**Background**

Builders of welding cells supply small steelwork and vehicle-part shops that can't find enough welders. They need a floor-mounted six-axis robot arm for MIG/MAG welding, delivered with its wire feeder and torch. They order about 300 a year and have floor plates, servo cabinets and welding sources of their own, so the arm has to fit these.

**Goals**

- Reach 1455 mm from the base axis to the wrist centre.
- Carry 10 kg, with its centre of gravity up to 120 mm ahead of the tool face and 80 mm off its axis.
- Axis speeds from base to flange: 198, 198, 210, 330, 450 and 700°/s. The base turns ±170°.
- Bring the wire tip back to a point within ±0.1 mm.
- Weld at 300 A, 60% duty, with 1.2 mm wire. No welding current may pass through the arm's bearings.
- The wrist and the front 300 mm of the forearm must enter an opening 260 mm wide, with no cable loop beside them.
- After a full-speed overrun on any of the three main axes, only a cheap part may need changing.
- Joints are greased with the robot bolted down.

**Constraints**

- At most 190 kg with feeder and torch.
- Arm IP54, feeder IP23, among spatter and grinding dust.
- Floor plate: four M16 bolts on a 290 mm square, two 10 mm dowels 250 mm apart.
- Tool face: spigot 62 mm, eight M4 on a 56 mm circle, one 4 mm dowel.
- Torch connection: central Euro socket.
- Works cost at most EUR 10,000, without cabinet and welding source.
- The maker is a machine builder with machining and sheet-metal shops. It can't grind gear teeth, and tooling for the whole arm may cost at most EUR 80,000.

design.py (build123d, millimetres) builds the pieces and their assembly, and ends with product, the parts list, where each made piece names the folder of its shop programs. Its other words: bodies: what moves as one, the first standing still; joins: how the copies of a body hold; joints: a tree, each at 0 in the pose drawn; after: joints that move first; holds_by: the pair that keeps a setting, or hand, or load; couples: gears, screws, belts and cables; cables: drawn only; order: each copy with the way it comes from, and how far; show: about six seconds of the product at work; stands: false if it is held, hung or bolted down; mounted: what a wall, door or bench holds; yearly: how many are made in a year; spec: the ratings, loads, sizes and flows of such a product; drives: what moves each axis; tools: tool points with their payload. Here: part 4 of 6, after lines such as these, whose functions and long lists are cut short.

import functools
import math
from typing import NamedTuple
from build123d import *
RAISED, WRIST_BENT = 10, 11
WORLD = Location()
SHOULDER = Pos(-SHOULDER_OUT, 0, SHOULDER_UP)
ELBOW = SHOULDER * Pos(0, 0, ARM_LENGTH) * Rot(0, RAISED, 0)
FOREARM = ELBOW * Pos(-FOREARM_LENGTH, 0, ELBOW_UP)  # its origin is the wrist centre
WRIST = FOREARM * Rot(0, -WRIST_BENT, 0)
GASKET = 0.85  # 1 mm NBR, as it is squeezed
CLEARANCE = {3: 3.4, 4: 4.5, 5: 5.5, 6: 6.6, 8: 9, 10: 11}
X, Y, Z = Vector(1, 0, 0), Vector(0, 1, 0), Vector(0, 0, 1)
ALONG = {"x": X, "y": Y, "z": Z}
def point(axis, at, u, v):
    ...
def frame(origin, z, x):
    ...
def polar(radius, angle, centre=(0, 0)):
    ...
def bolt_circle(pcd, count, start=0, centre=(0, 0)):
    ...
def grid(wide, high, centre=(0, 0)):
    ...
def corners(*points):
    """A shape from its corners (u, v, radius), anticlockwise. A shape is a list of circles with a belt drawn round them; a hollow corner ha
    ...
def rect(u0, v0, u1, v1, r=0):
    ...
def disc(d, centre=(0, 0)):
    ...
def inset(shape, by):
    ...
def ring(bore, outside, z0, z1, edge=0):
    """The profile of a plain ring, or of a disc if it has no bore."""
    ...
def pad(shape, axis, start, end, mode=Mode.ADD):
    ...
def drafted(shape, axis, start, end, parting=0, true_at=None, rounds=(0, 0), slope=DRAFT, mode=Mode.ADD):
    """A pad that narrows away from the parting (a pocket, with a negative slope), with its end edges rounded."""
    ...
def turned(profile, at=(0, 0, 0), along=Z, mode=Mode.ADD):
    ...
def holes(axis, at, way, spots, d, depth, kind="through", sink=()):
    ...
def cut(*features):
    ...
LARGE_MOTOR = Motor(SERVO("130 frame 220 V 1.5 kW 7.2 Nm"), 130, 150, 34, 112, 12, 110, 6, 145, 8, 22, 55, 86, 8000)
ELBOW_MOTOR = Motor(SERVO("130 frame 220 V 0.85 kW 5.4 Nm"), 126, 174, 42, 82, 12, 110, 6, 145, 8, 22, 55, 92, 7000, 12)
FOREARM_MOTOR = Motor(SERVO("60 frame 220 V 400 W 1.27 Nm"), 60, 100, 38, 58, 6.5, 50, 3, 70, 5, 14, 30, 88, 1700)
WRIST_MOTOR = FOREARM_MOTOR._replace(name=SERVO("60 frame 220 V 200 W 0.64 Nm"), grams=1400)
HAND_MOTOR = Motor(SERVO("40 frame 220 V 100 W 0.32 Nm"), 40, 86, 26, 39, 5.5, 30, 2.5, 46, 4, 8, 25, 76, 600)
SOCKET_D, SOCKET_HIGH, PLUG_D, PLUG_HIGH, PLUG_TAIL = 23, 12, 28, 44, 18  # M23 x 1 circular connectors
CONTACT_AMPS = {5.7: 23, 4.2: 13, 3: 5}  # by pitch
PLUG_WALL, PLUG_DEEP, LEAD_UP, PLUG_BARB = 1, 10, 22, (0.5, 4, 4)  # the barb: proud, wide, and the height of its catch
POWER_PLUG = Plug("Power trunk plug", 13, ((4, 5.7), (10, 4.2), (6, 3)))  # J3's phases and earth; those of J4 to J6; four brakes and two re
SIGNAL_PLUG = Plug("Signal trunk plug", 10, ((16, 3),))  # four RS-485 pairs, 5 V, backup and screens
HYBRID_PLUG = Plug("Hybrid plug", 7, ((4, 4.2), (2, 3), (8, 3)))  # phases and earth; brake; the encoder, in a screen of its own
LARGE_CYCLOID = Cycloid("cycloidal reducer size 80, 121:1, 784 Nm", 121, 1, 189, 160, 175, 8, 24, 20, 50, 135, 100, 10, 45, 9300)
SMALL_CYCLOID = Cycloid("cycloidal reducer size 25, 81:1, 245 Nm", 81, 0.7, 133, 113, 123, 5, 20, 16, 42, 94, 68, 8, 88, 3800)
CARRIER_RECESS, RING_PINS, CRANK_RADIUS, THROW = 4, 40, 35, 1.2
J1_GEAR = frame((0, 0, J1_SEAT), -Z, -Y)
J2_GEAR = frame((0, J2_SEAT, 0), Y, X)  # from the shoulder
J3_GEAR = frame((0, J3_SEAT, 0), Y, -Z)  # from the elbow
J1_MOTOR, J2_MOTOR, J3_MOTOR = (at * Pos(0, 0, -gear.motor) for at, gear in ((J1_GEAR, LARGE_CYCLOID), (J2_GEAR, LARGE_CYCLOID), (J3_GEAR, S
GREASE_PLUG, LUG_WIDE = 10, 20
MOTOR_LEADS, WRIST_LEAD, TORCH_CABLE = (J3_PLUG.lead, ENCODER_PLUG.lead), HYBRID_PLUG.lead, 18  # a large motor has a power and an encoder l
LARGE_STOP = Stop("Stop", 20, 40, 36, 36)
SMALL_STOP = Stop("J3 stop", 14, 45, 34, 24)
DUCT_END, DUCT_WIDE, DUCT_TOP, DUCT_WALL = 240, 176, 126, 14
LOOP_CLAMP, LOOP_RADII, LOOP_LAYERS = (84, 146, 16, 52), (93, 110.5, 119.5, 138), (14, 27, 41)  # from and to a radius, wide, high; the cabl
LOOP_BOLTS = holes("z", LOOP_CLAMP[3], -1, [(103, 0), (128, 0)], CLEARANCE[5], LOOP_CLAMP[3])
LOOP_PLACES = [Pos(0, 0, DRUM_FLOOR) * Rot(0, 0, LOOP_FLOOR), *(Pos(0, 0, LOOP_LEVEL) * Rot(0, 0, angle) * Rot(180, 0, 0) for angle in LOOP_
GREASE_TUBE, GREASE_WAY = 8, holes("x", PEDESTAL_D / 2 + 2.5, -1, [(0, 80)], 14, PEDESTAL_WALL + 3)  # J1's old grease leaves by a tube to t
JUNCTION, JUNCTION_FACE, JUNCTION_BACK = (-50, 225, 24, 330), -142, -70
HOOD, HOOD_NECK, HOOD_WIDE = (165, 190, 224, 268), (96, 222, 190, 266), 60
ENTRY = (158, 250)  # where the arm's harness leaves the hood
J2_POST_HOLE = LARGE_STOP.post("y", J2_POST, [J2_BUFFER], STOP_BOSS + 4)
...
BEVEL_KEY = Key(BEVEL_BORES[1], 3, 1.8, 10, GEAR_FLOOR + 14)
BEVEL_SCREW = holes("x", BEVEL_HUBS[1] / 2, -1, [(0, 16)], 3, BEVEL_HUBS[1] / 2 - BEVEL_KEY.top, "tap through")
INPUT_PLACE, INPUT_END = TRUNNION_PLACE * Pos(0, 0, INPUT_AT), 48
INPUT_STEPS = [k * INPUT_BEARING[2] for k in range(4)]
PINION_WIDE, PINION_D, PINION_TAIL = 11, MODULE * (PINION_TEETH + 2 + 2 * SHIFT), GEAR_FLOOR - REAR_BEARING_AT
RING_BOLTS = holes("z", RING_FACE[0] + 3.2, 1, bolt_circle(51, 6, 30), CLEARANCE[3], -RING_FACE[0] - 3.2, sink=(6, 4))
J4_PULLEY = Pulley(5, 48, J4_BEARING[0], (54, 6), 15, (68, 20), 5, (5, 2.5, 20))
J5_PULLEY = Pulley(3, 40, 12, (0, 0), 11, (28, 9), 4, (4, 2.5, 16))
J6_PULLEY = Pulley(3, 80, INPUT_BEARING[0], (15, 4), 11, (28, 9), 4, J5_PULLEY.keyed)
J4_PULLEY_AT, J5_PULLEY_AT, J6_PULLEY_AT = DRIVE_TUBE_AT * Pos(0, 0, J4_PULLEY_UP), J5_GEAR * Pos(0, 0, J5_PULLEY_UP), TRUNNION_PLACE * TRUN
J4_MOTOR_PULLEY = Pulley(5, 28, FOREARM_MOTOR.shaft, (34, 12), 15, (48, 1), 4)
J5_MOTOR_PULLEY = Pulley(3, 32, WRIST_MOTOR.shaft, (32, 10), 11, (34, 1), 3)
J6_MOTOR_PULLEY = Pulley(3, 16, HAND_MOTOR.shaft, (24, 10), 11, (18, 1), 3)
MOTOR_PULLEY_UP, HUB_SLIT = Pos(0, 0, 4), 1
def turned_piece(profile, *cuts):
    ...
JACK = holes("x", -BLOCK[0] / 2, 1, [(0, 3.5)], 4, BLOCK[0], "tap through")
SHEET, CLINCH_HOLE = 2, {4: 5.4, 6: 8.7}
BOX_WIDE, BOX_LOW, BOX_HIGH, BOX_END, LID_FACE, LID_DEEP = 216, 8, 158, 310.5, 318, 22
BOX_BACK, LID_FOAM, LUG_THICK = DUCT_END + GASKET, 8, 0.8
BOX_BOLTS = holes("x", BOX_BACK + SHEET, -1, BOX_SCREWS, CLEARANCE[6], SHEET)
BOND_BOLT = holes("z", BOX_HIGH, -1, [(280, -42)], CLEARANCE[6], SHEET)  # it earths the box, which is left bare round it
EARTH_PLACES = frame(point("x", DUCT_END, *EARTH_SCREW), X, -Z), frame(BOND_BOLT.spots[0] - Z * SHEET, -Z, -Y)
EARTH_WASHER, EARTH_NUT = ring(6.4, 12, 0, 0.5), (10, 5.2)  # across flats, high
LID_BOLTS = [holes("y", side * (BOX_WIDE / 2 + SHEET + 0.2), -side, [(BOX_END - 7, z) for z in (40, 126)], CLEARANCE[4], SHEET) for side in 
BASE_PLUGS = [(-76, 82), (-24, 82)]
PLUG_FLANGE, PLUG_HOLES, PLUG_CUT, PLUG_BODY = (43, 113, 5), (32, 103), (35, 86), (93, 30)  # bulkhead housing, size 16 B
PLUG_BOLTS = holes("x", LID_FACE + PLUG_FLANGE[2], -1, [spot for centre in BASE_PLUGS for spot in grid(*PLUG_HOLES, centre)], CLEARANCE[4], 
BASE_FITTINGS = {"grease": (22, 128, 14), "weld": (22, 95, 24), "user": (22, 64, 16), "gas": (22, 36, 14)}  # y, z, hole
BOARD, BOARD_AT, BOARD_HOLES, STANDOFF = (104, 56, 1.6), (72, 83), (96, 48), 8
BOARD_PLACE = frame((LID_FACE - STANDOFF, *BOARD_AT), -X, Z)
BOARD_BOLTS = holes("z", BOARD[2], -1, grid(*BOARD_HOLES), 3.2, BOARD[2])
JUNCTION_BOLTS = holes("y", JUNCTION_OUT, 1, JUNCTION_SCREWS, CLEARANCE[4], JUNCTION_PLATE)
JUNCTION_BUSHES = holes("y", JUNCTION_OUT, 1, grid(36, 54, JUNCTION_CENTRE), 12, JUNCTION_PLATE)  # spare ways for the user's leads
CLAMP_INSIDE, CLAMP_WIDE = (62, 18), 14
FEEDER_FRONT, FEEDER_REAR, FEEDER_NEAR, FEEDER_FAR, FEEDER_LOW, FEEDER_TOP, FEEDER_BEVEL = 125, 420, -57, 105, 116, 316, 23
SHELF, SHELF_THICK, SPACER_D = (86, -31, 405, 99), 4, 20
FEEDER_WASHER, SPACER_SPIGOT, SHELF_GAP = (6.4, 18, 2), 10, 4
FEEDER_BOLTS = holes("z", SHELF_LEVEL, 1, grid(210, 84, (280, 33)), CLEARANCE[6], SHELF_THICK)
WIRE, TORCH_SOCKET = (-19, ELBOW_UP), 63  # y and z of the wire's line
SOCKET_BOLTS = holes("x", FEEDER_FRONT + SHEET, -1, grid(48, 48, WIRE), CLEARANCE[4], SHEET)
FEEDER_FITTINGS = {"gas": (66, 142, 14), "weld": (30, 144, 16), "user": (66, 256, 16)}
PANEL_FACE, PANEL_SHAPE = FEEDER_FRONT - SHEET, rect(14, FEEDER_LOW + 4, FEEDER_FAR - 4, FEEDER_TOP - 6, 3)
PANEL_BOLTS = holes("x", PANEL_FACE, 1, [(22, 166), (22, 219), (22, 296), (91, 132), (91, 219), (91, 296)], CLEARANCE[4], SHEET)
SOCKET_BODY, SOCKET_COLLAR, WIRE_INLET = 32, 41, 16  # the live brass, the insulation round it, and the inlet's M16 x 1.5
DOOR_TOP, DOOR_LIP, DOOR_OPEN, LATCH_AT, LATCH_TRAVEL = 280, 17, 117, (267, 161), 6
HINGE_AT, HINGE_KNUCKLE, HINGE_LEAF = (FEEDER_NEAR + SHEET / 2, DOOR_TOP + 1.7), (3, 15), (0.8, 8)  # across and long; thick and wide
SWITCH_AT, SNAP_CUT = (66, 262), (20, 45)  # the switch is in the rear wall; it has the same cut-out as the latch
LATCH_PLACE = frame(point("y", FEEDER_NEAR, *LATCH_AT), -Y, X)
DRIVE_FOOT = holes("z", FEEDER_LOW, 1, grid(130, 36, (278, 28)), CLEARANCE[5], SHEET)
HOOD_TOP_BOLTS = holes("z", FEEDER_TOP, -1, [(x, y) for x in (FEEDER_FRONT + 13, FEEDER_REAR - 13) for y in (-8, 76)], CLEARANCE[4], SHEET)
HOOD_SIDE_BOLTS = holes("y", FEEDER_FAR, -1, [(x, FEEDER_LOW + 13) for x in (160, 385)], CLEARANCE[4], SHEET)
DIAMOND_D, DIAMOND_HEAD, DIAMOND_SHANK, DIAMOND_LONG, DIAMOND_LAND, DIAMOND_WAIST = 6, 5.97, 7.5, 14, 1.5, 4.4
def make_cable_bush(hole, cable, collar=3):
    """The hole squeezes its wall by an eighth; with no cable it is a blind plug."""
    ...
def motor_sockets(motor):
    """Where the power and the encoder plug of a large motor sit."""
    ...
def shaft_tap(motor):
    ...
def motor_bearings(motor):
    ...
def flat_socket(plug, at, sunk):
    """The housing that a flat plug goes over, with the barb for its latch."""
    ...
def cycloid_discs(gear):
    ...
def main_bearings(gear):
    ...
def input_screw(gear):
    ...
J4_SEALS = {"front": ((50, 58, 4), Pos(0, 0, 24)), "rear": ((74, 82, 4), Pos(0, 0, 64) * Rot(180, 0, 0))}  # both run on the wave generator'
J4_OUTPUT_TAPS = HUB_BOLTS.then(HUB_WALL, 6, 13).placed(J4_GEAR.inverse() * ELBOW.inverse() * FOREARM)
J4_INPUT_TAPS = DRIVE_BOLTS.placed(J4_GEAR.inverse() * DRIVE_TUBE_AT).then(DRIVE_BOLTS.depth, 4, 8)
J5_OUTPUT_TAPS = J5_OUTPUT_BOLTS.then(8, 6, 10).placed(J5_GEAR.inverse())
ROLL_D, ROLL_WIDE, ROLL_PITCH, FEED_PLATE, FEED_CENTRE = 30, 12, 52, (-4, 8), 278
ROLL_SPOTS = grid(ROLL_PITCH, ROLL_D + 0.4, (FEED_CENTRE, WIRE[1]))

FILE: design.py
ROLL_PLACES = [frame(point("y", FEED_PLATE[0], *spot), -Y, X) for spot in ROLL_SPOTS]
FEED_PINION = frame((FEED_CENTRE, FEED_PLATE[0], WIRE[1] - 28), -Y, X)


def make_feed_drive():
    """Plastic plate with its foot, wire guides, pressure arms and worm gearmotor.."""
    floor, (near, far), pinion = FEEDER_LOW + SHEET, FEED_PLATE, (FEED_CENTRE, FEED_PINION.position.Z)
    with BuildPart() as drive:
        pad(rect(FEED_CENTRE - 82, floor, FEED_CENTRE + 82, 258, 10), "y", near, far)
        pad(rect(FEED_CENTRE - 72, near, FEED_CENTRE + 72, 54, 4), "z", floor, floor + 14)
        pad(rect(FEED_CENTRE - 36, pinion[1] - 30, FEED_CENTRE + 36, pinion[1] + 66, 20), "y", far, 62)
        turned(ring(0, 60, 0, 110, 4), (FEED_CENTRE - 10, 42, pinion[1] + 44), X)
        for side in (-1, 1):
            x = FEED_CENTRE + side * 64
            pad(rect(x - 12, WIRE[1] - 12, x + 12, WIRE[1] + 12, 3), "y", WIRE[0] - 10, near)
            pad([(FEED_CENTRE + side * 10, WIRE[1] + 40, 7), (x, WIRE[1] + 36, 9)], "y", WIRE[0] - 8, near)
            turned([(0, 0), (6, 0), (6, 34), (20, 34, 1), (20, 62, 2), (0, 62)], (x, WIRE[0] + 3, WIRE[1] + 11))
        pad(rect(FEED_CENTRE - 6, WIRE[1] - 6, FEED_CENTRE + 6, WIRE[1] + 6, 2), "y", WIRE[0] - 6, near)
        for spot in ROLL_SPOTS:
            turned([(0, -1), (16, -1), (16, 0.9), (10, 0.9), (10, 21.1), (15, 21.1), (15, 25, 1), (0, 25)], point("y", near, *spot), -Y)
        turned([(0, -40), (41, -40), (41, -29.9), (10.06, -29.9), (10.06, 0.5), (0, 0.5)], FEED_PINION.position, -Y, Mode.SUBTRACT)
        cut(holes("x", FEED_CENTRE - 80, 1, [WIRE], 2.4, 160), DRIVE_FOOT.then(SHEET, 5, 10))
    return drive.part


def make_feed_roll():
    """Its gear, and the rim with a V groove for 1.2 mm wire."""
    line = FEED_PLATE[0] - WIRE[0]
    return turned_piece([(10.06, 1), (ROLL_D, 1), (ROLL_D, 7), (22, 7), (22, 9), (ROLL_D, 9, 0.5), (ROLL_D, line - 0.65), (ROLL_D - 1.3, line), (ROLL_D, line + 0.65), (ROLL_D, 9 + ROLL_WIDE, 0.5), (10.06, 9 + ROLL_WIDE)])


def make_feed_pinion():
    """The worm wheel, its shaft and the pinion that drives the lower rolls."""
    return turned_piece([(0, -39.9), (40, -39.9), (40, -30), (10, -30), (10, 0.1), (27.4, 0.1), (27.4, 7, 0.5), (0, 7)])


def make_torch_socket():
    """The insulating flange of a central Euro socket; its collar lines the hole in the wall."""
    with BuildPart() as socket:
        pad(rect(WIRE[0] - TORCH_SOCKET / 2, WIRE[1] - TORCH_SOCKET / 2, WIRE[0] + TORCH_SOCKET / 2, WIRE[1] + TORCH_SOCKET / 2, 4), "x", FEEDER_FRONT - 9, FEEDER_FRONT)
        turned([(0, -16), (44, -16, 2), (44, -9), (SOCKET_COLLAR, -9), (SOCKET_COLLAR, 14, 1), (0, 14)], (FEEDER_FRONT, *WIRE), X)
        cut(SOCKET_BOLTS.then(SHEET, 4, 7.5), holes("x", FEEDER_FRONT - 16, 1, [WIRE], SOCKET_BODY, 30))
    return socket.part


def make_socket_body():
    """The live brass, up to the feed drive.."""
    with BuildPart() as body:
        turned([(5, -10), (SOCKET_BODY, -10, 1), (SOCKET_BODY, 26, 1), (20, 26), (20, 74, 1), (5, 74)], (FEEDER_FRONT, *WIRE), X)
    return body.part


def make_wire_inlet():
    """An insulating bulkhead with a steel liner. Outside it takes the quick coupling of the conduit from the wire drum."""
    stem = FEED_CENTRE + 77 - FEEDER_REAR
    coupling = [(14, 10), (14, 18), (11, 18), (11, 22), (14, 22), (14, 30, 1.5), (6, 30), (2.4, 22)]
    return turned_piece([(2.4, stem), (8, stem, 1), (8, -12), (WIRE_INLET, -12, 1), (WIRE_INLET, 0), (26, 0), (26, 10, 1), *coupling])


def make_hinge_leaf(side):
    """side is 1 for the leaf on the hood, and -1 for that on the door.."""
    (y, z), (d, long), (thick, wide), inner = HINGE_AT, HINGE_KNUCKLE, HINGE_LEAF, FEEDER_NEAR + SHEET
    starts = range(FEEDER_FRONT + 5, FEEDER_REAR - 5, long)
    with BuildPart() as leaf:
        pad(corners(*grid(thick, wide - 2, (inner + thick / 2, z + side * (wide / 2 + 1)))), "x", starts[0], starts[-1] + long)
        for x in starts[(side < 0) :: 2]:
            pad(disc(d, HINGE_AT), "x", x + 0.1, x + long - 0.1)
            pad(corners(*grid(thick, 2.5, (inner + thick / 2, z + side * 1.25))), "x", x + 0.1, x + long - 0.1)
        if side > 0:
            pad(disc(d / 2, HINGE_AT), "x", starts[0] + 0.1, starts[-1] + long - 0.1)
        else:
            pad(disc(d / 2 + 0.06, HINGE_AT), "x", starts[0], starts[-1] + long, Mode.SUBTRACT)
    return leaf.part


def make_latch_case():
    with BuildPart() as case:
        pad(corners(*grid(*SNAP_CUT)), "z", -10, 0)
        pad(rect(-13, -25.5, 13, 25.5, 2), "z", 0, 3)
        pad(rect(-7, -19, 7, 19), "z", -8, 0, Mode.SUBTRACT)
        pad(rect(-5.5, -18, 5.5, 18, 1), "z", 0, 3, Mode.SUBTRACT)
        pad(rect(-6, -SNAP_CUT[1] / 2, 6, -19), "z", -8, -2 * SHEET, Mode.SUBTRACT)
    return case.part


def make_latch_slide():
    """Its sprung bolt drops behind the lip of the chassis, and is bevelled so that the door can be pushed shut."""
    end = FEEDER_LOW + 2 * SHEET + DOOR_LIP - LATCH_AT[1] - 4
    with BuildPart() as slide:
        pad(rect(-6.9, -19, 6.9, 19 - LATCH_TRAVEL), "z", -7.9, -0.1)
        pad(corners((-19, -7.9), (-19, -2 * SHEET - 0.1), (end, -2 * SHEET - 0.1), (end + 5, -7.9)), "x", -5.9, 5.9)
        pad(corners((-8, -0.1), (8, -0.1), (2, 4, 1), (-2, 4, 1)), "x", -5, 5)
    return slide.part


def make_bulkhead(hole, collar, out, inside):
    """A round fitting for a panel whose outer face is z = 0; a nut draws it tight."""
    return turned_piece([(4, -inside), (hole - 0.1, -inside, 1), (hole - 0.1, -12), (hole, -12), (hole, 0), (collar, 0), (collar, 5, 1), (collar - 5, 5), (collar - 5, out, 1), (4, out)])


def make_panel_nut(hole):
    with BuildPart() as nut:
        pad(corners(*bolt_circle(hole + 9, 6)), "z", -SHEET - 4, -SHEET)
        cut(holes("z", 0, -1, [(0, 0)], hole, 8))
    return nut.part


def make_gas_valve():
    """Its inlet is a bulkhead neck. behind the wall."""
    hole = FEEDER_FITTINGS["gas"][2]
    with BuildPart() as valve:
        pad(rect(-12, -12, 12, 12, 2), "z", -34, -SHEET)
        turned([(0, -48), (9, -48, 1), (9, -SHEET), (hole, -SHEET), (hole, 10), (11, 10), (11, 34, 1), (0, 34)])
        turned([(0, 11), (12, 11), (12, 14), (28, 14, 1), (28, 46, 2), (0, 46)], (0, 0, -19), X)
        cut(holes("z", 34, -1, [(0, 0)], 4, 82))
    return valve.part


def make_switch():
    with BuildPart() as switch:
        pad(corners(*grid(*SNAP_CUT)), "z", -18, 0)
        pad(rect(-13, -25.5, 13, 25.5, 2), "z", 0, 3)
        pad(corners((-18, 3), (18, 3), (18, 8), (0, 5, 20), (-18, 8)), "x", -8, 8)
    return switch.part


def make_base_plug():
    """A heavy-duty bulkhead connector with its hood and gland."""
    (wide, long, thick), (high, deep) = PLUG_FLANGE, PLUG_BODY
    with BuildPart() as plug:
        pad(rect(-wide / 2, -long / 2, wide / 2, long / 2, 4), "z", 0, thick)
        drafted(rect(-wide / 2, -high / 2, wide / 2, high / 2, 4), "z", thick, deep, rounds=(0, 2))
        pad(rect(-16.5, -40.5, 16.5, 40.5, 3), "z", -14, 0)
        turned([(0, deep), (42, deep), (42, deep + 12, 2), (34, deep + 12), (34, deep + 22, 4), (0, deep + 22)])
        cut(holes("z", thick, -1, grid(*PLUG_HOLES), CLEARANCE[4], thick))
    return plug.part


def make_earth_lug():
    """A toothed ring terminal whose barrel stands up.."""
    with BuildPart() as lug:
        pad([(0, 0, 6), (11, 0, 3)], "z", 0, LUG_THICK)
        turned(ring(0, 5.6, LUG_THICK, 12), (11, 0, 0))
        cut(holes("z", 0, 1, [(0, 0)], 6.4, LUG_THICK))
    return lug.part


def lobe_line(name):
    """The line of a plug's leads: x runs outward from the lobe's middle, and z up out of the lobe."""
    return frame(point("y", LEAD_LEVEL, *LOBE), Y, point("y", 0, *polar(1, LOBE_WAYS[name][0])))


def lobe_leads(name):
    return [plug.lead for plug, _, _ in LOBE_WAYS[name][1]]


def splitter_sockets(name):
    return [(plug, lobe_line(name) * Pos(out, aside, -LEAD_UP)) for plug, out, aside in LOBE_WAYS[name][1]]


def make_splitter():
    """Seven sockets, which part the two trunks into the leads of four motors.."""
    with BuildPart() as splitter:
        turned(ring(0, SPLITTER_D, 0, SPLITTER_HIGH, 0.3), point("y", SPLITTER_SEAT, *LOBE), Y)
        for name in LOBE_WAYS:
            for plug, at in splitter_sockets(name):
                flat_socket(plug, at, LEAD_LEVEL - LEAD_UP - SPLITTER_SEAT - 1)
        cut(SPLITTER_BOLTS)
    return splitter.part


def abreast(leads):
    """The middles of leads that lie side by side."""
    return [sum(leads[:k]) + (d - sum(leads)) / 2 + 0.5 * k - 0.25 * (len(leads) - 1) for k, d in enumerate(leads)]


def make_notch_grommet(name):
    """It is squeezed 0.3 by each side of its notch, and by the cover's gasket. The power trunk's has a sleeve, which stands out under the lobe."""
    (inner, outer), half, leads = NOTCH_WALL, NOTCH / 2, lobe_leads(name)
    with BuildPart() as grommet:
        pad(rect(-half - 0.3, -half, half + 0.3, half + 0.3), "x", inner, outer)
        for start, end in ((inner - GROMMET_LIP, inner), (outer, outer + GROMMET_LIP)):
            pad(rect(-half - 2, -half - 2, half + 2, half - 0.2, 1), "x", start, end)
        if name == "power":
            turned([(0, 0), (TRUNK_SLEEVE[0], 0), TRUNK_SLEEVE[1:], (0, TRUNK_SLEEVE[2])], (outer + GROMMET_LIP, 0, 0), X)
        cut(*(holes("x", inner - GROMMET_LIP, 1, [(place, 0)], d + 0.1, outer - inner + 2 * GROMMET_LIP + TRUNK_SLEEVE[2]) for d, place in zip(leads, abreast(leads))))
    return grommet.part


def clip_ways(leads):
    """Across and up from the screw, the middles of the leads in a clip."""
    return [(place - 7 - sum(leads) / 2, max(leads) / 2 + CLIP_BOLTS.depth) for place in abreast(leads)]


def make_lead_clip(leads):
    """A P-clip with its rubber lining; the leads run along x."""
    loop = [(*spot, max(leads) / 2) for spot in clip_ways(leads)]
    with BuildPart() as clip:
        pad(rect(-6, loop[0][0], 6, 6, 1), "z", 0, CLIP_BOLTS.depth)
        pad(inset(loop, 0.1 - CLIP_BOLTS.depth), "x", -6, 6)
        pad(loop, "x", -6, 6, Mode.SUBTRACT)
        cut(CLIP_BOLTS)
    return clip.part


def make_roof_bush():
    with BuildPart() as bush:
        add(make_cable_bush(ROOF_WAY_D, 0))
        cut(*(holes("z", 2.5, -1, [spot], MOTOR_LEADS[k % 2] + 0.1, 9.5) for k, spot in enumerate(ROOF_LEADS)))
    return bush.part


# The arm's harness, side by side: name, diameter, place across the bundle.
HARNESS = [("power", POWER_PLUG.lead, -22), ("signal", SIGNAL_PLUG.lead, -9.5), ("user", 7, 0), ("weld", 13.5, 11), ("gas", 8, 22.5)]
# In the drum: the radius and the layer of each. The motor leads go to J1 and J2, and the two bands are the sides of the energy chain.
LOOP_WAYS = {"power": (3, 1), "signal": (2, 1), "user": (1, 1), "weld": (0, 1), "gas": (0, 2), "motor 0": (1, 0), "motor 1": (2, 0), "motor 2": (0, 0), "motor 3": (3, 0), "band 0": (1, 2), "band 1": (3, 2)}
LOOP_SIZES = {**{name: d for name, d, _ in HARNESS}, **{f"motor {k}": d for k, d in enumerate(2 * MOTOR_LEADS)}, "band 0": 6, "band 1": 6}
ENTRY_BOLTS = ENTRY_TAPS.then(-12, CLEARANCE[5], 12, "through")


def make_loop_clamp():
    """Split into layers, which its two screws draw together on the cables and on the end link of the chain.."""
    inner, outer, wide, high = LOOP_CLAMP
    with BuildPart() as clamp:
        pad(corners((inner, 3), (inner + 3, 0), (outer - 7, 0), (outer, 7), (outer, high, 3), (inner, high, 3)), "y", -wide / 2, wide / 2)
        cut(LOOP_BOLTS, *(holes("y", -wide / 2, 1, [(LOOP_RADII[k], LOOP_LAYERS[layer])], LOOP_SIZES[name] + 0.1, wide) for name, (k, layer) in LOOP_WAYS.items()))
    return clamp.part


def make_grease_connector():
    return turned_piece([(6, -10), (GREASE_PLUG, -10, 1), (GREASE_PLUG, 0), (13.5, 0, 0.3), (13.5, 20, 1), (GREASE_TUBE, 20), (GREASE_TUBE, 4), (6, 4)])


def make_clamp_insert():
    """Split rubber with a lip on each side of the saddle, which squeezes it by 1 each way onto the five cables.."""
    half, high, edge, lip = CLAMP_INSIDE[0] / 2 + 0.5, CLAMP_INSIDE[1], CLAMP_WIDE / 2 + 0.1, 2.5
    with BuildPart() as insert:
        pad(corners((-half, 0), (half, 0), (half, high + 1, SHEET + 1), (-half, high + 1, SHEET + 1)), "y", -edge, edge)
        for side in (-1, 1):
            pad(corners((-half - lip, 0), (half + lip, 0), (half + lip, high + lip, 4), (-half - lip, high + lip, 4)), "y", side * edge, side * (edge + lip))
        cut(*(holes("y", -edge - lip, 1, [(place, high / 2)], d + 0.1, 2 * (edge + lip)) for _, d, place in HARNESS))
    return insert.part


def make_lead_guide():
    """In the guide tube's frame. It grips the liner and the wrist leads, which twist in the tube behind it.."""
    with BuildPart() as guide:
        turned([(0, -2.5), (TUBE_BORE + 6, -2.5, 1), (TUBE_BORE + 6, 0), (TUBE_BORE + 0.6, 0), (TUBE_BORE + 0.6, 12, 0.6), (0, 12)])
        cut(holes("z", -2.5, 1, [LINER_AT], LINER[1] - 0.4, 14.5), holes("z", -2.5, 1, LEAD_WAYS, WRIST_LEAD, 14.5))
    return guide.part


def make_cable_liner():
    with BuildPart() as liner:
        turned(ring(*LINER, -LINER_OVER, TUBE_LENGTH + LINER_OVER), (*LINER_AT, 0))
    return liner.part


COUPLER_SOCKETS = [frame(point("y", COUPLER_BOLTS.spots[0].Y, COUPLER_AT[0] - 16, COUPLER_AT[1] + side * 7), -Y, -X) for side in (1, -1)]


def make_wrist_coupler():
    """In the forearm's frame."""
    with BuildPart() as coupler:
        pad(COUPLER_SHAPE, "y", COUPLER_LEVEL - COUPLER_THICK, COUPLER_LEVEL)
        pad(inset(COUPLER_WINDOW, 0.5), "y", COUPLER_LEVEL, COUPLER_LEVEL + 14)
        for at in COUPLER_SOCKETS:
            flat_socket(HYBRID_PLUG, at, 1)
        cut(COUPLER_BOLTS)
    return coupler.part


def make_entry_frame():
    """A split cable entry with strain relief, in the turret's frame.."""
    with BuildPart() as entry:
        pad(rect(ENTRY[0] - 55, ENTRY[1] - 15, ENTRY[0] + 55, ENTRY[1] + 15, 5), "y", HOOD_WIDE, HOOD_WIDE + 12)
        cut(ENTRY_BOLTS, *(holes("y", HOOD_WIDE, 1, [(ENTRY[0] - place, ENTRY[1])], d + 0.1, 12) for _, d, place in HARNESS))
    return entry.part


# ---------------------------------------------------------------- where each copy goes, and in which order
PLACES, PIECES, JOINS = {}, {}, []
BODIES = {name: [] for name in ("base", "turret", "arm", "elbow", "forearm", "wrist", "flange")}
WHITE, BLACK, STEEL = "#f1f1ee paint", "#161616 paint", "steel"


def fit(body, piece, *places):
    """Enters copies of a piece on a body, and gives their names."""
    known = PLACES.setdefault(piece, [])
    names = [f"{piece}-{len(known) + k + 1}" for k in range(len(places))]
    known += places
    BODIES.setdefault(body, []).extend(names)
    return names


def bought(piece, sold_as, finish=None, grams=None, material="steel", threads=()):
    extra = {"finish": finish, "material": material, "grams": round(grams, 1)} if finish else {}
    PIECES[piece] = {"bought": sold_as, **extra, **({"threads": list(threads)} if threads else {})}
    return piece


def thread(male, d, pitch, start, end, along=Z):
    return {"male": male, "d": d, "pitch": pitch, "from": list(along * start), "to": list(along * end)}


def way(at, along=Z):
    return (at * Pos(along)).position - at.position


def xyz(vector):
    return [round(v, 6) for v in vector]


def put(names, side, travel):
    return [{"put": names, "from": xyz(side), "travel": travel}]


def lowered(steps, side, travel, up):
    """The last of these steps comes down into the feeder's chassis, and then goes sideways to its place."""
    return [*steps[:-1], {"put": steps[-1]["put"], "path": [xyz(side * travel), xyz(up * 205)]}]


def group(name, first, steps, side, travel):
    return [{"group": name, "steps": [{"put": first}, *steps]}, *put([f"@{name}"], side, travel)]


def joined(how, names, host):
    JOINS.extend([name, host, how] for name in names)
    return names


def on_holes(bolts, at, lift=0):
    """A place on each hole, with z pointing out of it."""
    return [at * Plane(p - bolts.into * lift, z_dir=-bolts.into).location for p in bolts.spots]


def screws(body, bolts, at, length, standard="ISO4762", lift=0, travel=2):
    """The step that drives a screw into each of these holes. Cap screws are class 12.9; all get medium threadlocker, but those of covers and the earth screws, which have spring washers."""
    d = bolts.d if bolts.kind.startswith("tap") else int(bolts.d / 1.08 + 0.1)
    kind = {"ISO4762": "Screw", "ISO7380": "Button screw", "ISO4026": "Set screw"}[standard]
    piece = bought(f"{kind} M{d}x{length}", f"{standard} M{d}x{length}")
    PIECES[piece]["finish"] = "zinc steel"
    return put(fit(body, piece, *on_holes(bolts, at, lift)), way(at, -bolts.into), length + travel)


def set_screws(body, taps, at, length, reach, travel=2):
    """Their tips bear so far under the holes' mouths."""
    return screws(body, taps, at, length, "ISO4026", length - reach, travel)


def plugs(body, taps, at):
    return screws(body, taps, at, 10 if taps.d == GREASE_PLUG else 5, "ISO4026", -0.5)


def dowel(body, hole, at, length, host):
    piece = bought(f"Dowel {hole.d}x{length}", f"ISO2338 {hole.d}x{length}")
    return put(joined("press", fit(body, piece, *on_holes(hole, at, 0.2 - hole.depth)), host), way(at, -hole.into), length)


def diamond_pin(body, hole, at, gear, host):
    """It is pressed in with its reliefs toward and away from the reducer's axis."""
    piece = bought(f"Diamond pin {DIAMOND_D}x{DIAMOND_LONG}", f"hardened diamond locating pin, shank {DIAMOND_D} m6, head {DIAMOND_HEAD}, {DIAMOND_LONG} long", STEEL, 3)
    place = at * frame(hole.spots[0] + hole.into * (hole.depth - 0.2), -hole.into, way(gear, X))
    return put(joined("press", fit(body, piece, place), host), way(at, -hole.into), DIAMOND_LONG)


def o_ring(body, bore, at, cord=2):
    return fit(body, bought(f"O-ring {bore:g}x{cord}", f"ORING {bore:g}x{cord}"), at)


def flat_gasket(body, piece, at, axis, face, side=1):
    """It lies on this face, and is drawn half into each of the two that squeeze it."""
    return put(fit(body, piece, at * Pos(ALONG[axis] * (face + side * GASKET / 2))), way(at, ALONG[axis] * side), 15)


def lip_seal(body, size, at, host):
    piece = bought(f"Lip seal {size[0]}", "radial shaft seal NBR {} x {} x {}".format(*size), "black rubber", 0.2 * size[0], "rubber NBR")
    return joined("press", fit(body, piece, at), host)


def bearing(name, size, at, inner, outer):
    """Its inner and its outer ring, each as (body, the copy that it is pressed to); a ring with none slides in, and floats unless a keeper or a cap holds it."""
    grams, names = 0.002 * (size[1] ** 2 - size[0] ** 2) * size[2], []
    for part, (body, host) in (("inner", inner), ("outer", outer)):
        if name in ("698", "6000", "6001"):
            piece = bought(f"Bearing {name} {part} ring", f"BEARING {name}")
        else:
            piece = bought(f"Bearing {name} {part} ring", "{} bearing {} {} x {} x {}".format("sealed 2RS ball" if name.isdigit() else "crossed roller", name, *size), STEEL, grams)
        names += joined("press", fit(body, piece, at), host) if host else fit(body, piece, at)
    return names


def buffers(body, stop, post, at, host):
    pins = fit(body, f"{stop.name} pin", *on_holes(post, at, -post.depth))
    sold_as = f"polyurethane sleeve {stop.buffer} x {stop.proud} for a {stop.d} mm pin, 92 Shore A"
    sleeves = fit(body, bought(f"{stop.name} buffer", sold_as, "#d9d4c4 plastic", 0.00095 * (stop.buffer**2 - stop.d**2) * stop.proud, "rubber PU"), *on_holes(post, at))
    for sleeve, pin in zip(sleeves, pins):
        joined("press", [sleeve], pin)
    return put(joined("press", pins, host), way(at, -post.into), post.depth + 2) + put(sleeves, way(at, -post.into), stop.proud + 2)


def clinch_nuts(body, bolts, at, behind, host):
    d = int(bolts.d / 1.08 + 0.1)
    places = [place * Rot(180, 0, 0) for place in on_holes(bolts, at, -behind)]
    return put(joined("press", fit(body, bought(f"Clinch nut M{d}", f"CLINCH M{d}"), *places), host), way(at, bolts.into), 3)


def bushes(body, holes_, at, cable, host):
    name, kind = (f"Cable bush {holes_.d}x{cable}", f"{cable} mm cable") if cable else (f"Blind bush {holes_.d}", "closed")
    piece = bought(name, f"rubber cable bush for a {holes_.d} mm hole, {kind}", "#e4e4e0 plastic", 2, "rubber EPDM")
    return put(joined("press", fit(body, piece, *on_holes(holes_, at)), host), way(at, -holes_.into), 9)


MOTOR_NAMES = {LARGE_MOTOR: "Large motor", ELBOW_MOTOR: "Elbow motor", FOREARM_MOTOR: "Forearm motor", WRIST_MOTOR: "Wrist motor", HAND_MOTOR: "Hand motor"}
MOTORS = {}


def servo(joint, body, motor, at):
    """All that is in a motor; its rotor is a body of its own."""
    name, names = MOTOR_NAMES[motor], []
    parts = (("case", BLACK, 0.33, [WORLD]), ("stator", "copper", 0.26, [WORLD]), ("brake", STEEL, 0.17, [WORLD]), ("encoder", "green plastic", 0.02, [WORLD]), ("bearing", STEEL, 0.01, motor_bearings(motor)))
    for part, finish, share, places in parts:
        names += fit(body, bought(f"{name} {part}", motor.name, finish, share * motor.grams), *(at * place for place in places))
    rotor = bought(f"{name} rotor", motor.name, STEEL, 0.2 * motor.grams, threads=shaft_tap(motor).threads() if motor.side > 100 else ())
    names += fit(f"{joint} rotor", rotor, at)
    MOTORS[joint] = body, at, names[1], names[-1]
    return names


def cycloid_joint(joint, body, link, gear, at, motor, motor_at, length, turn=0):
    """Reducer and motor on the casting that holds the reducer's case; link is the body on the carrier, which stands turned."""
    name, output = "Large reducer" if gear is LARGE_CYCLOID else "Small reducer", at * Rot(0, 0, turn)
    part = lambda word, share, finish=STEEL, threads=(): bought(f"{name} {word}", gear.name, finish, share * gear.grams, threads=threads)
    unit = fit(body, part("case", 0.36, WHITE), at) + fit(body, part("main bearing", 0.035), *(at * place for place in main_bearings(gear)))
    unit += fit(link, part("carrier", 0.35, threads=gear.carrier_taps().threads()), output) + fit(link, part("disc", 0.065), *(output * place for place in cycloid_discs(gear)))
    unit += fit(link, part("crankshaft", 0.02), *(output * Pos(spot) for spot in bolt_circle(2 * CRANK_RADIUS * gear.size, 3)))
    unit += fit(f"{joint} rotor", part("input gear", 0.03), motor_at)
    seals = o_ring(body, gear.pilot - 3, at * Pos(0, 0, -6.65)) + o_ring(link, 40 * gear.size + 0.6, at * Pos(0, 0, gear.output - 0.6))
    steps = group(f"{joint} reducer", unit, put(seals[:1], -way(at), 20) + put(seals[1:], way(at), 4), way(at), 150) + screws(body, gear.bolts(), at, length)
    steps += group(f"{joint} motor", servo(joint, body, motor, motor_at), put(o_ring(body, motor.pilot - 3, motor_at * Pos(0, 0, 2.95)), way(at), 60), -way(at), 70)
    seat = holes("z", motor.reach + input_screw(gear) - 12, -1, [(0, 0)], CLEARANCE[6], 1)
    return steps + screws(body, motor.bolts(), motor_at, 22) + screws(f"{joint} rotor", seat, motor_at, input_screw(gear))


def motor_plugs(body, motor, at, turn=0):
    PIECES[f"{MOTOR_NAMES[motor]} case"]["threads"] = [{**thread(True, SOCKET_D, 1, 0, 0), "from": list(s.position), "to": list(s.position + X * SOCKET_HIGH)} for s in motor_sockets(motor)]
    piece = bought("Motor plug", "M23 right-angle circular plug, keyed", "black plastic", 90, "zinc", [thread(False, SOCKET_D, 1, 1, SOCKET_HIGH)])
    return put(fit(body, piece, *(at * socket * Rot(0, 0, turn) for socket in motor_sockets(motor))), way(at, X), 14)


def flat_plug(body, plug, at, host):
    poles = ", ".join(f"{count} x {CONTACT_AMPS[pitch]} A at {pitch} pitch" for count, pitch in plug.contacts)
    piece = bought(plug.name, f"modular rectangular right-angle plug, keyed and latching, 600 V, {poles}", "black plastic", -0.5 * plug.insert()[0][0], "PA6")
    return put(joined("snap", fit(body, piece, at), host), way(at), 45)


def belt_motor(joint, body, motor, at, plate, pulley, travel):
    """A motor with its pulley and plate, built aside; the pulley is clamped first, and passes through the plate."""
    name, hub, unit = f"{joint} motor pulley", at * MOTOR_PULLEY_UP, servo(joint, body, motor, at)
    sold_as = f"HTD {pulley.pitch}M flanged pulley with slit clamp hub, {pulley.teeth} teeth, bore {pulley.bore}"
    grams = 0.03 * pulley.d**2 + 0.015 * pulley.nose[0] ** 2
    wheel = joined("clamp", fit(f"{joint} rotor", bought(name, sold_as, "aluminium", grams, "aluminium 6061-T6", pulley.clamp_tap().threads()), hub), unit[-1])
    steps = put(wheel, way(at), 30) + screws(f"{joint} rotor", pulley.clamp_screw(), hub, 4 + 2 * pulley.screw)
    steps += put(plate, way(at), 35) + screws(body, motor.bolts(), at, 2 + 2 * motor.bolt, travel=motor.body)
    return group(f"{joint} motor", unit, steps, way(at) * math.copysign(1, travel), abs(travel))


def parallel_key(body, key, at):
    piece = bought(f"Key {key.side}x{key.long}", f"parallel key DIN 6885 A {key.side} x {key.side} x {key.long}", STEEL, 0.008 * key.side**2 * key.long)
    return put(fit(body, piece, at * Pos(key.top - key.side, 0, key.at)), way(at, X), 4)


BELTS = {}


def belt_drive(joint, body, shaft, pulley, at, motor_pulley, motor_at, length):
    """The driven pulley with its key and set screw, and the belt."""
    steps = parallel_key(f"{joint} input", pulley.key(), at) + put(joined("glue", fit(f"{joint} input", f"{joint} pulley", at), shaft), way(at), 50)
    steps += set_screws(f"{joint} input", pulley.set_screw(), at, 6, pulley.set_screw().depth)
    rim = (at * Pos(0, 0, pulley.nose[1])).position
    span = motor_at.position - rim - way(at) * (motor_at.position - rim).dot(way(at))
    BELTS[joint] = pulley, motor_pulley, span.length
    belt = bought(f"{joint} belt", f"HTD toothed belt {length}-{pulley.pitch}M, glass cord", "black rubber", 0.012 * length * pulley.pitch, "rubber CR")
    return steps + [{"put": fit(body, belt, frame(rim, way(at), span)), "in_place": "wound"}]


def wave_spring(size, at):
    piece = bought(f"Wave spring {size[1]}", f"bearing preload wave spring for a {size[1]} mm bore", "blackened steel", 0.012 * size[1], "spring steel")
    PIECES[piece]["flexible"] = True
    return fit("wrist", piece, at)


def bevel_gear(body, k):
    name, kind, grams = (("Bevel pinion", "pinion shaft", 62), ("Bevel wheel", "wheel", 38))[k]
    seat = (f"shank {INPUT_BEARING[0]} x {INPUT_END}", f"bore {BEVEL_BORES[1]}")[k]
    sold_as = f"case-hardened bevel gear {kind} of a lapped pair, module {BEVEL_MODULE}, {BEVEL_TEETH[k]} teeth, {seat} with keyway"
    return fit(body, bought(name, sold_as, STEEL, grams, threads=BEVEL_SCREW.threads() * k), WRIST * BEVEL_PLACES[k])


def sealing_cap(size, at):
    piece = bought(f"Sealing cap {size[0]}", "bore sealing cap NBR {} x {}".format(*size), "black rubber", 0.2 * size[0], "rubber NBR")
    return put(joined("press", fit("wrist", piece, at), "Wrist body-1"), -way(at), size[1] + 5)


def bulkhead(body, name, sold_as, finish, hole, at, material="brass C360", inside=26):
    """A round fitting, and the nut behind the panel."""
    fitting = bought(name, sold_as, finish, 3 * hole, material, [thread(True, hole, 1.5, 0, -12)])
    nut = bought(f"Panel nut M{hole}", f"brass lock nut M{hole} x 1.5", "brass", 0.34 * hole, "brass C360", [thread(False, hole, 1.5, -SHEET, -SHEET - 4)])
    return put(fit(body, fitting, at), way(at), inside + 9) + put(fit(body, nut, at), -way(at), inside)


def on_panel(level, side, fitting):
    return frame(point("x", level, *fitting[:2]), X * side, Z)


def loop_clamp(body, at):
    piece = bought("Loop clamp", "stacked cable clamp and chain end bracket, nine cables", "black plastic", 45, "PA6-GF30")
    return put(fit(body, piece, at), way(at), 20) + screws(body, LOOP_BOLTS, at, 60)


def lead_clip(leads, at):
    piece = bought(f"Lead clip {sum(leads)}", f"rubber-lined P-clip {sum(leads)} x {max(leads)}, M5", "zinc steel", 0.6 * sum(leads))
    return put(fit("elbow", piece, at), way(at), 10) + screws("elbow", CLIP_BOLTS, at, 10)


def earth_lug(at):
    """The lug on bare metal, and a spring washer over it."""
    lug = fit("base", bought("Earth lug", "toothed ring terminal M6 for 4 mm2", "zinc steel", 2, "copper"), at)
    return put(lug, way(at), 15) + put(fit("base", bought("Spring washer M6", "DIN137 M6"), at * Pos(0, 0, LUG_THICK)), way(at), 15)


def turret_steps():
    j2, j2_motor = SHOULDER * J2_GEAR, SHOULDER * J2_MOTOR
    steps = cycloid_joint("J1", "turret", "base", LARGE_CYCLOID, J1_GEAR, LARGE_MOTOR, J1_MOTOR, 35) + cycloid_joint("J2", "turret", "arm", LARGE_CYCLOID, j2, LARGE_MOTOR, j2_motor, 35)
    steps += buffers("turret", LARGE_STOP, J2_POST_HOLE, WORLD, "Turret-1") + [step for port in (*TURRET_PORTS, BOWL_PORT) for step in plugs("turret", port, WORLD)]
    bush = bought("Roof bush", f"split rubber cable bush for a {ROOF_WAY_D} mm hole, two 9 and two 7 mm cables", "#e4e4e0 plastic", 14, "rubber EPDM")
    steps += put(joined("press", fit("turret", bush, ROOF_PLACE), "Turret-1"), Z, 9) + [step for at in LOOP_PLACES[1:] for step in loop_clamp("turret", at)]
    steps += motor_plugs("turret", LARGE_MOTOR, J1_MOTOR) + motor_plugs("turret", LARGE_MOTOR, j2_motor, -90)
    steps += flat_gasket("turret", "Junction gasket", WORLD, "y", JUNCTION_FACE, -1) + put(fit("turret", "Junction plate", WORLD), -Y, 10)
    steps += screws("turret", JUNCTION_BOLTS, WORLD, 10, "ISO7380") + bushes("turret", JUNCTION_BUSHES, WORLD, 0, "Junction plate-1")
    entry = bought("Cable entry", "split cable entry frame with five sealing inserts", "#d8d8d4 plastic", 45, "PA6-GF30")
    return steps + put(fit("turret", entry, WORLD), Y, 20) + screws("turret", ENTRY_BOLTS, WORLD, 20)

def connector_steps():
    plug = bought("Base plug", "heavy-duty bulkhead connector IP65, 16 B size, 500 V, 40 A and 10 A modules, with hood", "black plastic", 260, "aluminium A380")
    posts = [place * Rot(180, 0, 0) for place in on_holes(BOARD_BOLTS, BOARD_PLACE, -BOARD[2])]
    lid = put(joined("press", fit("base", bought("Standoff", f"STANDOFF M3x{STANDOFF}"), *(at * Pos(0, 0, STANDOFF) * Rot(180, 0, 0) for at in posts)), "Connector lid-1"), X, 10)
    lid += clinch_nuts("base", PLUG_BOLTS, WORLD, PLUG_FLANGE[2] + SHEET, "Connector lid-1")
    lid += put(joined("glue", fit("base", "Lid seal", Pos(LID_FACE - SHEET, 0, 0)), "Connector lid-1"), -X, 30)
    lid += put(fit("base", plug, *(frame(point("x", LID_FACE, *spot), X, Y) for spot in BASE_PLUGS)), X, 20) + screws("base", PLUG_BOLTS, WORLD, 10)
    lid += bulkhead("base", "Weld inlet", "welding current bulkhead socket 35-50, 350 A", "black plastic", 24, on_panel(LID_FACE, 1, BASE_FITTINGS["weld"]))
    lid += bulkhead("base", "User socket", "round bulkhead socket 16 mm, 10 pins", "nickel", 16, on_panel(LID_FACE, 1, BASE_FITTINGS["user"]))
    lid += bulkhead("base", "Gas inlet", "push-in bulkhead union for 8 mm tube", "nickel", 14, on_panel(LID_FACE, 1, BASE_FITTINGS["gas"]))
    lid += bulkhead("base", "Grease outlet", "push-in bulkhead union for 8 mm tube, with blanking plug", "nickel", 14, on_panel(LID_FACE, 1, BASE_FITTINGS["grease"]))
    lid += put(fit("base", "Battery board", BOARD_PLACE), -X, 10) + screws("base", BOARD_BOLTS, BOARD_PLACE, 6)
    nuts = [step for bolts in LID_BOLTS for step in clinch_nuts("base", bolts, WORLD, 2 * SHEET + 0.2, "Connector box-1")]
    over = LUG_THICK + EARTH_WASHER[-1][1]
    nuts += screws("base", BOND_BOLT, WORLD, 12) + earth_lug(EARTH_PLACES[1]) + put(fit("base", bought("Nut M6", "ISO4032 M6"), EARTH_PLACES[1] * Pos(0, 0, over)), -Z, 12)
    steps = earth_lug(EARTH_PLACES[0]) + screws("base", holes("z", over, -1, [(0, 0)], CLEARANCE[6], over), EARTH_PLACES[0], 12)
    steps += flat_gasket("base", "Box gasket", WORLD, "x", DUCT_END) + group("connector box", fit("base", "Connector box", WORLD), nuts, X, 20) + screws("base", BOX_BOLTS, WORLD, 12)
    return steps + group("connector lid", fit("base", "Connector lid", WORLD), lid, X, 45) + [step for bolts in LID_BOLTS for step in screws("base", bolts, WORLD, 8, "ISO7380")]


def arm_steps():
    pins = diamond_pin("arm", J2_DOWEL, SHOULDER, J2_GEAR, "Lower arm-1") + diamond_pin("arm", J3_DOWEL, SHOULDER, J3_GEAR, "Lower arm-1")
    return group("lower arm", fit("arm", "Lower arm", SHOULDER), pins, Y, 40) + screws("arm", J2_BOLTS, SHOULDER, 30) + plugs("arm", J2_GREASE, SHOULDER)


def elbow_steps():
    j4, tube = ELBOW * J4_GEAR, ELBOW * DRIVE_TUBE_AT
    steps = cycloid_joint("J3", "elbow", "arm", SMALL_CYCLOID, ELBOW * J3_GEAR, ELBOW_MOTOR, ELBOW * J3_MOTOR, 30, -RAISED) + motor_plugs("elbow", ELBOW_MOTOR, ELBOW * J3_MOTOR, 90)
    steps += buffers("elbow", SMALL_STOP, J3_POST_HOLES, ELBOW, "Elbow-1") + plugs("elbow", ELBOW_DRAIN, ELBOW)
    sold_as = "sealed, grease-packed hollow strain wave reducer size 32, 50:1, 76 Nm, bore 42"
    part = lambda word, grams, threads=(): bought(f"J4 reducer {word}", sold_as, STEEL, grams, threads=threads)
    unit = fit("elbow", part("case", 1150), j4) + fit("elbow", part("roller bearing", 260), j4) + fit("forearm", part("flexspline", 1050, J4_OUTPUT_TAPS.threads()), j4)
    unit += fit("J4 input", part("wave generator", 640, J4_INPUT_TAPS.threads()), j4)
    for body, (end, (size, at)) in zip(("forearm", "elbow"), J4_SEALS.items()):
        unit += fit(body, bought(f"J4 reducer {end} seal", sold_as, "black rubber", 0.1 * size[0], "rubber NBR"), j4 * at)
    steps += group("J4 reducer", unit, put(fit("J4 input", "Drive tube", tube), way(j4), 10) + screws("J4 input", DRIVE_BOLTS, tube, 12), -way(j4), 230) + screws("elbow", J4_CASE_BOLTS, j4, 55)
    steps += put(bearing("6810", J4_BEARING, tube * Pos(0, 0, DRIVE_JOURNAL), ("J4 input", "Drive tube-1"), ("elbow", "Elbow-1")), way(j4), 60)
    steps += belt_motor("J4", "elbow", FOREARM_MOTOR, ELBOW * J4_MOTOR, fit("elbow", "J4 motor plate", ELBOW), J4_MOTOR_PULLEY, -40) + screws("elbow", J4_PLATE_BOLTS, ELBOW, 14)
    steps += belt_drive("J4", "elbow", "Drive tube-1", J4_PULLEY, ELBOW * J4_PULLEY_AT, J4_MOTOR_PULLEY, ELBOW * J4_MOTOR, 410)
    steps += [step for spot in CLIP_TAPS.spots for step in lead_clip((WRIST_LEAD,), ELBOW * Pos(spot))] + lead_clip(MOTOR_LEADS, ELBOW * STRUT_CLIP)
    splitter = fit("elbow", bought("Harness splitter", "potted harness splitter with seven keyed modular sockets, 600 V, up to 23 A a contact", "black plastic", 260, "PA6-GF30"), ELBOW)
    steps += put(splitter, Y, 55) + screws("elbow", SPLITTER_BOLTS, ELBOW, 20)
    for name in LOBE_WAYS:
        grommet = bought(f"Grommet {name}", f"split rubber grommet {NOTCH} x {NOTCH} for {' and '.join(map(str, lobe_leads(name)))} mm cable", "#e4e4e0 plastic", 5, "rubber EPDM")
        steps += [step for plug, at in splitter_sockets(name) for step in flat_plug("elbow", plug, ELBOW * at, splitter[0])] + put(fit("elbow", grommet, ELBOW * lobe_line(name)), Y, 25)
    steps += flat_gasket("elbow", "Elbow gasket", ELBOW, "y", LOBE_FACE)
    return steps + put(fit("elbow", "Elbow cover", ELBOW), Y, 10) + screws("elbow", LOBE_COVER_BOLTS, ELBOW, 16)


def trunnion_steps():
    at, shaft, name = WRIST * TRUNNION_PLACE, WRIST * INPUT_PLACE, bevel_gear("J6 input", 0)
    first, second = (bearing("6001", INPUT_BEARING, shaft * Pos(0, 0, level), ("J6 input", name[0]), ("wrist", None)) for level in INPUT_STEPS[::2])
    on_shaft = put(first, -Y, 50) + put(joined("press", fit("J6 input", "Seal sleeve", shaft), name[0]), -Y, 42)
    inside = put(wave_spring(INPUT_BEARING, shaft * Pos(0, 0, -SPRING_ROOM)), -Y, 28) + group("input shaft", name, on_shaft, -Y, 40)
    inside += put(lip_seal("wrist", INPUT_SEAL, shaft * Pos(0, 0, INPUT_STEPS[2] - 1) * Rot(180, 0, 0), "Trunnion-1"), -Y, 42) + put(second, -Y, 35)
    inside += put(fit("wrist", "Keeper", at * TRUNNION_KEEPER), -Y, 30) + screws("wrist", KEEPER_BOLTS, at * TRUNNION_KEEPER, 6, "ISO7380")
    inside += put(bearing("6813", J5_BEARING, at * Pos(0, 0, JOURNAL - J5_BEARING[2]), ("wrist", "Trunnion-1"), ("forearm", None)), Y, 30)
    inside += put(fit("wrist", "Trunnion shim", at), Y, 12) + put(o_ring("wrist", TRUNNION_SEAL[0], at * Pos(0, 0, -3.5), TRUNNION_SEAL[1]), Y, 8)
    return group("trunnion", fit("wrist", "Trunnion", at), inside, -Y, 60) + screws("wrist", TRUNNION_BOLTS, at, 25)


def layshaft_steps():
    """The bevel wheel goes in from the side, and the shaft through it into the rear bearing, whose inner ring a drift backs. Retaining compound takes up the play of the key."""
    at, out, name = WRIST * LAYSHAFT_PLACE, way(WRIST, -X), fit("J6 layshaft", "Pinion shaft", WRIST * LAYSHAFT_PLACE)
    rear = at * Pos(0, 0, PINION_TAIL - REAR_BEARING[2])
    steps = put(wave_spring(REAR_BEARING, rear * Pos(0, 0, -SPRING_ROOM)), out, 100) + put(bearing("698", REAR_BEARING, rear, ("J6 layshaft", name[0]), ("wrist", None)), out, 100)
    steps += put(fit("wrist", "Mesh bush", WRIST * BUSH_PLACE), out, 40) + put(joined("glue", bevel_gear("J6 layshaft", 1), name[0]), -Y, 90)
    on_shaft = put(bearing("6000", FRONT_BEARING, at * Pos(0, 0, -FRONT_BEARING[2]), ("J6 layshaft", name[0]), ("wrist", None)), -out, 75)
    on_shaft += put(fit("J6 layshaft", "Mesh spacer", at), -out, 68) + parallel_key("J6 layshaft", BEVEL_KEY, at)
    steps += group("layshaft", name, on_shaft, out, 100) + set_screws("J6 layshaft", BEVEL_SCREW, WRIST * BEVEL_PLACES[1], 3, BEVEL_SCREW.depth)
    steps += sealing_cap(DRIFT_CAP, WRIST * frame((CHEEK_END - 1, LAYSHAFT, 0), -X, Y))
    return steps + put(fit("wrist", "Keeper", at), out, 25) + screws("wrist", KEEPER_BOLTS, at, 6, "ISO7380")


def wrist_steps():
    j5, j6, out = FOREARM * J5_GEAR, WRIST * J6_PLACE, way(WRIST, -X)
    part = lambda word, grams, threads=(): bought(f"J5 reducer {word}", "sealed, grease-packed strain wave reducer size 20, 50:1, 34 Nm, with input shaft", STEEL, grams, threads=threads)
    unit = fit("forearm", part("case", 480), j5) + fit("forearm", part("roller bearing", 75), j5) + fit("wrist", part("flexspline", 280, J5_OUTPUT_TAPS.threads()), WRIST * J5_GEAR)
    unit += fit("J5 input", part("wave generator", 135), j5)
    ports = [step for port in WRIST_PORTS for step in plugs("wrist", port, WRIST)]
    steps = group("wrist body", fit("wrist", "Wrist body", WRIST), ports + dowel("wrist", CAP_DOWEL, WRIST, 10, "Wrist body-1"), way(FOREARM, -X), 110)
    steps += put(unit, Y, 55) + screws("forearm", J5_CASE_BOLTS, j5, 16) + screws("wrist", J5_OUTPUT_BOLTS, WRIST, 16)
    steps += sealing_cap(SEALING_CAP, WRIST * frame((0, CHEEK_GAP[0] + 0.5, 0), -Y, X)) + layshaft_steps() + trunnion_steps()
    steps += put(lip_seal("wrist", REAR_SEAL, j6 * Pos(0, 0, J6_BEARING_AT - GEAR_FLOOR - REAR_SEAL[2]), "Wrist body-1"), out, 28)
    seal = lip_seal("wrist", FRONT_SEAL, j6 * Pos(0, 0, J6_BEARING_AT - CAP_FACE) * Rot(180, 0, 0), "Wrist cap-1")
    inside = group("wrist cap", fit("wrist", "Wrist cap", WRIST), put(seal, out, 6), -out, 40)
    inside += put(bearing("CRB6008", J6_BEARING, j6, ("flange", "Tool flange-1"), ("wrist", None)), -out, 35)
    inside += put(fit("wrist", "Clamp ring", j6), -out, 25) + screws("wrist", CLAMP_RING_BOLTS, j6, 10, "ISO7380")
    inside += put(joined("press", fit("flange", "Ring gear", j6), "Tool flange-1"), -out, 25) + screws("flange", RING_BOLTS, j6, 16)
    steps += group("flange", fit("flange", "Tool flange", j6), inside, out, 35) + screws("wrist", CAP_BOLTS, WRIST, 16, "ISO7380")
    # Only now, with the gears in mesh, is their play set.
    return steps + [step for taps in MESH_TAPS for step in set_screws("wrist", taps, WRIST, 16, MESH_THREAD[0] - TONGUE_WIDE / 2, MESH_MOUTH)]


def forearm_steps():
    tube = ELBOW * GUIDE_TUBE_AT
    inside = put(joined("press", fit("forearm", "Guide tube", tube), "Forearm-1"), way(tube), 20) + dowel("forearm", HUB_DOWEL, FOREARM, 10, "Forearm-1")
    steps = group("forearm", fit("forearm", "Forearm", FOREARM), inside, -way(tube), 240) + screws("forearm", HUB_BOLTS, FOREARM, 20)
    # The belt cover centres itself on the guide tube before its screws are tightened.
    far = bearing("6808", TUBE_BEARING, ELBOW * frame(TUBE_BEARING_SEAT.at - X * TUBE_BEARING[2], X, Z), ("forearm", None), ("elbow", "Belt cover-1"))
    steps += flat_gasket("elbow", "Belt gasket", ELBOW, "x", BELT_REAR) + group("belt cover", fit("elbow", "Belt cover", ELBOW), put(far, way(tube), 10), way(tube), 25) + screws("elbow", BELT_COVER_BOLTS, ELBOW, 16)
    coupler = bought("Wrist coupler", "sealed twin panel socket for modular hybrid plugs, keyed, 600 V 13 A", "black plastic", 40, "PA6-GF30")
    steps += put(fit("forearm", coupler, FOREARM), -Y, 55) + screws("forearm", COUPLER_BOLTS, FOREARM, 8)
    guide = fit("forearm", bought("Lead guide", "split rubber cable guide for a 37 mm bore, one 22 mm and two 7 mm ways", "#e4e4e0 plastic", 8, "rubber EPDM"), tube)
    liner = fit("forearm", bought("Cable liner", "PTFE tube {} x {}".format(*LINER), "white plastic", 37, "PTFE"), tube)
    steps += put(joined("press", guide, "Guide tube-1"), -way(tube), 12) + bushes("forearm", holes("z", TUBE_LENGTH, -1, [(0, 0)], TUBE_BORE, 7), tube, TUBE_BORE - 3, "Guide tube-1")
    steps += put(joined("press", liner, guide[0]), way(tube), TUBE_LENGTH + LINER_OVER + 5)
    steps += wrist_steps()
    drives = {
        1: ("J5", WRIST_MOTOR, J5_MOTOR, J5_MOTOR_PULLEY, "J5 reducer wave generator-1", J5_PULLEY, FOREARM * J5_PULLEY_AT, 750),
        -1: ("J6", HAND_MOTOR, J6_MOTOR, J6_MOTOR_PULLEY, "Bevel pinion-1", J6_PULLEY, WRIST * J6_PULLEY_AT, 615),
    }
    for side, (joint, motor, at, motor_pulley, shaft, pulley, pulley_at, length) in drives.items():
        block = FOREARM * BLOCK_PLACES[side]
        steps += belt_motor(joint, "forearm", motor, FOREARM * at, fit("forearm", f"{joint} motor plate", FOREARM), motor_pulley, 180) + screws("forearm", PLATE_BOLTS[side], FOREARM, 14)
        steps += belt_drive(joint, "forearm", shaft, pulley, pulley_at, motor_pulley, FOREARM * at, length)
        jack = set_screws("forearm", JACK, block, 16, PLATE_FRONT[side] - BLOCK_AT[side][0] + BLOCK[0] / 2)
        steps += group(f"{joint} tensioner", fit("forearm", "Tension block", block), jack, Y * side, 30) + screws("forearm", BLOCK_BOLTS, block, 16)
        steps += [step for socket in COUPLER_SOCKETS * (side < 0) for step in flat_plug("forearm", HYBRID_PLUG, FOREARM * socket, "Wrist coupler-1")]
        steps += flat_gasket("forearm", "Cover gasket", FOREARM, "y", side * BEAM_FACE, side)
        steps += put(fit("forearm", "Far cover" if side > 0 else "Near cover", FOREARM), Y * side, 20) + screws("forearm", COVER_BOLTS[side], FOREARM, 20)
        steps += screws("forearm", COVER_PLUG[side], FOREARM, 5, "ISO4026")
    return steps


def feeder_steps():
    up, out = way(ELBOW), way(ELBOW, X)
    part = lambda word, finish, grams, threads=(): bought(f"Feed {word}", "four-roll wire feed unit, 24 V 80 W worm gearmotor", finish, grams, threads=threads)
    unit = fit("elbow", part("drive", "black plastic", 2300, DRIVE_FOOT.then(SHEET, 5, 10).threads()), ELBOW)
    unit += fit("elbow", part("roll", STEEL, 90), *(ELBOW * at for at in ROLL_PLACES)) + fit("elbow", part("pinion", STEEL, 55), ELBOW * FEED_PINION)
    inside = clinch_nuts("elbow", FEEDER_BOLTS, ELBOW, FEEDER_LOW + SHEET - SHELF_LEVEL, "Feeder chassis-1")
    top, side = (clinch_nuts("elbow", bolts, ELBOW, 2 * SHEET, "Feeder chassis-1") for bolts in (HOOD_TOP_BOLTS, HOOD_SIDE_BOLTS))
    inside += top + lowered(side, -Y, 10, up) + lowered(clinch_nuts("elbow", PANEL_BOLTS, ELBOW, 2 * SHEET, "Feeder chassis-1"), out, 25, up)
    socket = functools.partial(bought, sold_as="central Euro torch socket, 400 A, with insulating flange")
    flange = fit("elbow", socket("Torch socket", finish="black plastic", grams=55, material="PA6-GF30", threads=SOCKET_BOLTS.then(SHEET, 4, 7.5).threads()), ELBOW)
    inside += put(flange + fit("elbow", socket("Torch socket body", finish="brass", grams=300, material="brass C360"), ELBOW), -out, 80) + screws("elbow", SOCKET_BOLTS, ELBOW, 8)
    valve, stud, user = (ELBOW * on_panel(PANEL_FACE, -1, FEEDER_FITTINGS[name]) for name in ("gas", "weld", "user"))
    hole = FEEDER_FITTINGS["gas"][2]
    fittings = bulkhead("elbow", "Weld stud", "insulated welding current feed-through M16, 350 A", "nickel", 16, stud)
    fittings += bulkhead("elbow", "User socket", "round bulkhead socket 16 mm, 10 pins", "nickel", 16, user)
    fittings += put(fit("elbow", bought("Gas valve", "solenoid gas valve 24 V 5 W, 8 mm tube", "nickel", 190, "brass C360", [thread(True, hole, 1.5, -SHEET, 10)]), valve), out, 40)
    fittings += put(fit("elbow", f"Panel nut M{hole}", valve * Pos(0, 0, SHEET + 4)), -out, 40)
    inside += group("feeder panel", fit("elbow", "Feeder panel", ELBOW), fittings, -out, 55) + screws("elbow", PANEL_BOLTS, ELBOW, 8, "ISO7380")
    inside += bulkhead("elbow", "Wire inlet", "insulated wire inlet M16 with guide stem and conduit quick coupling", "black plastic", WIRE_INLET, ELBOW * on_panel(FEEDER_REAR, 1, WIRE), "PA6-GF30", 68)
    switch = fit("elbow", bought("Inch switch", "snap-in rocker switch 45 x 20, 24 V 5 A, momentary", "black plastic", 18, "PA6"), ELBOW * frame(point("x", FEEDER_REAR, *SWITCH_AT), X, Y))
    inside += put(unit, up, 205) + screws("elbow", DRIVE_FOOT, ELBOW, 10) + put(joined("press", switch, "Feeder chassis-1"), out, 20)
    steps = put(fit("elbow", "Feeder shelf", ELBOW), up, 20) + screws("elbow", SHELF_BOLTS, ELBOW, 16)
    steps += put(fit("elbow", "Feeder spacer", *(ELBOW * Pos(p + Z * SHELF_THICK) for p in FEEDER_BOLTS.spots)), up, 20) + group("feeder", fit("elbow", "Feeder chassis", ELBOW), inside, up, 30)
    washer = bought("Insulating washer", "glass-epoxy washer {} x {} x {}".format(*FEEDER_WASHER), "#b4b4b0 plastic", 0.8, "FR4")
    steps += put(fit("elbow", washer, *on_holes(FEEDER_BOLTS, ELBOW)), -up, 5) + screws("elbow", FEEDER_BOLTS, ELBOW, 30, lift=FEEDER_WASHER[2])
    leaf = lambda body, word, host: joined("weld", fit(body, bought(f"Hinge {word} leaf", "weld-on steel piano hinge 16 x 0.8, 285 long", WHITE, 20), ELBOW), host)
    latch = lambda body, word: fit(body, bought(f"Latch {word}", "snap-in sprung slide latch 45 x 20", "black plastic", 6, "PA6"), ELBOW * LATCH_PLACE)
    door = put(leaf("elbow", "upper", "Feeder hood-1") + leaf("door", "lower", "Feeder door-1"), -up, 12)
    over_latch = [{**put(fit("door", "Feeder door", ELBOW), Y, 14)[0], "aside": {"Latch slide-1": xyz(up * LATCH_TRAVEL)}}]
    door += group("feeder door", joined("press", latch("door", "case"), "Feeder door-1") + latch("latch", "slide"), over_latch, -Y, 15)
    steps += group("feeder hood", fit("elbow", "Feeder hood", ELBOW), door, up, 205)
    return steps + screws("elbow", HOOD_TOP_BOLTS, ELBOW, 8, "ISO7380") + screws("elbow", HOOD_SIDE_BOLTS, ELBOW, 8, "ISO7380")
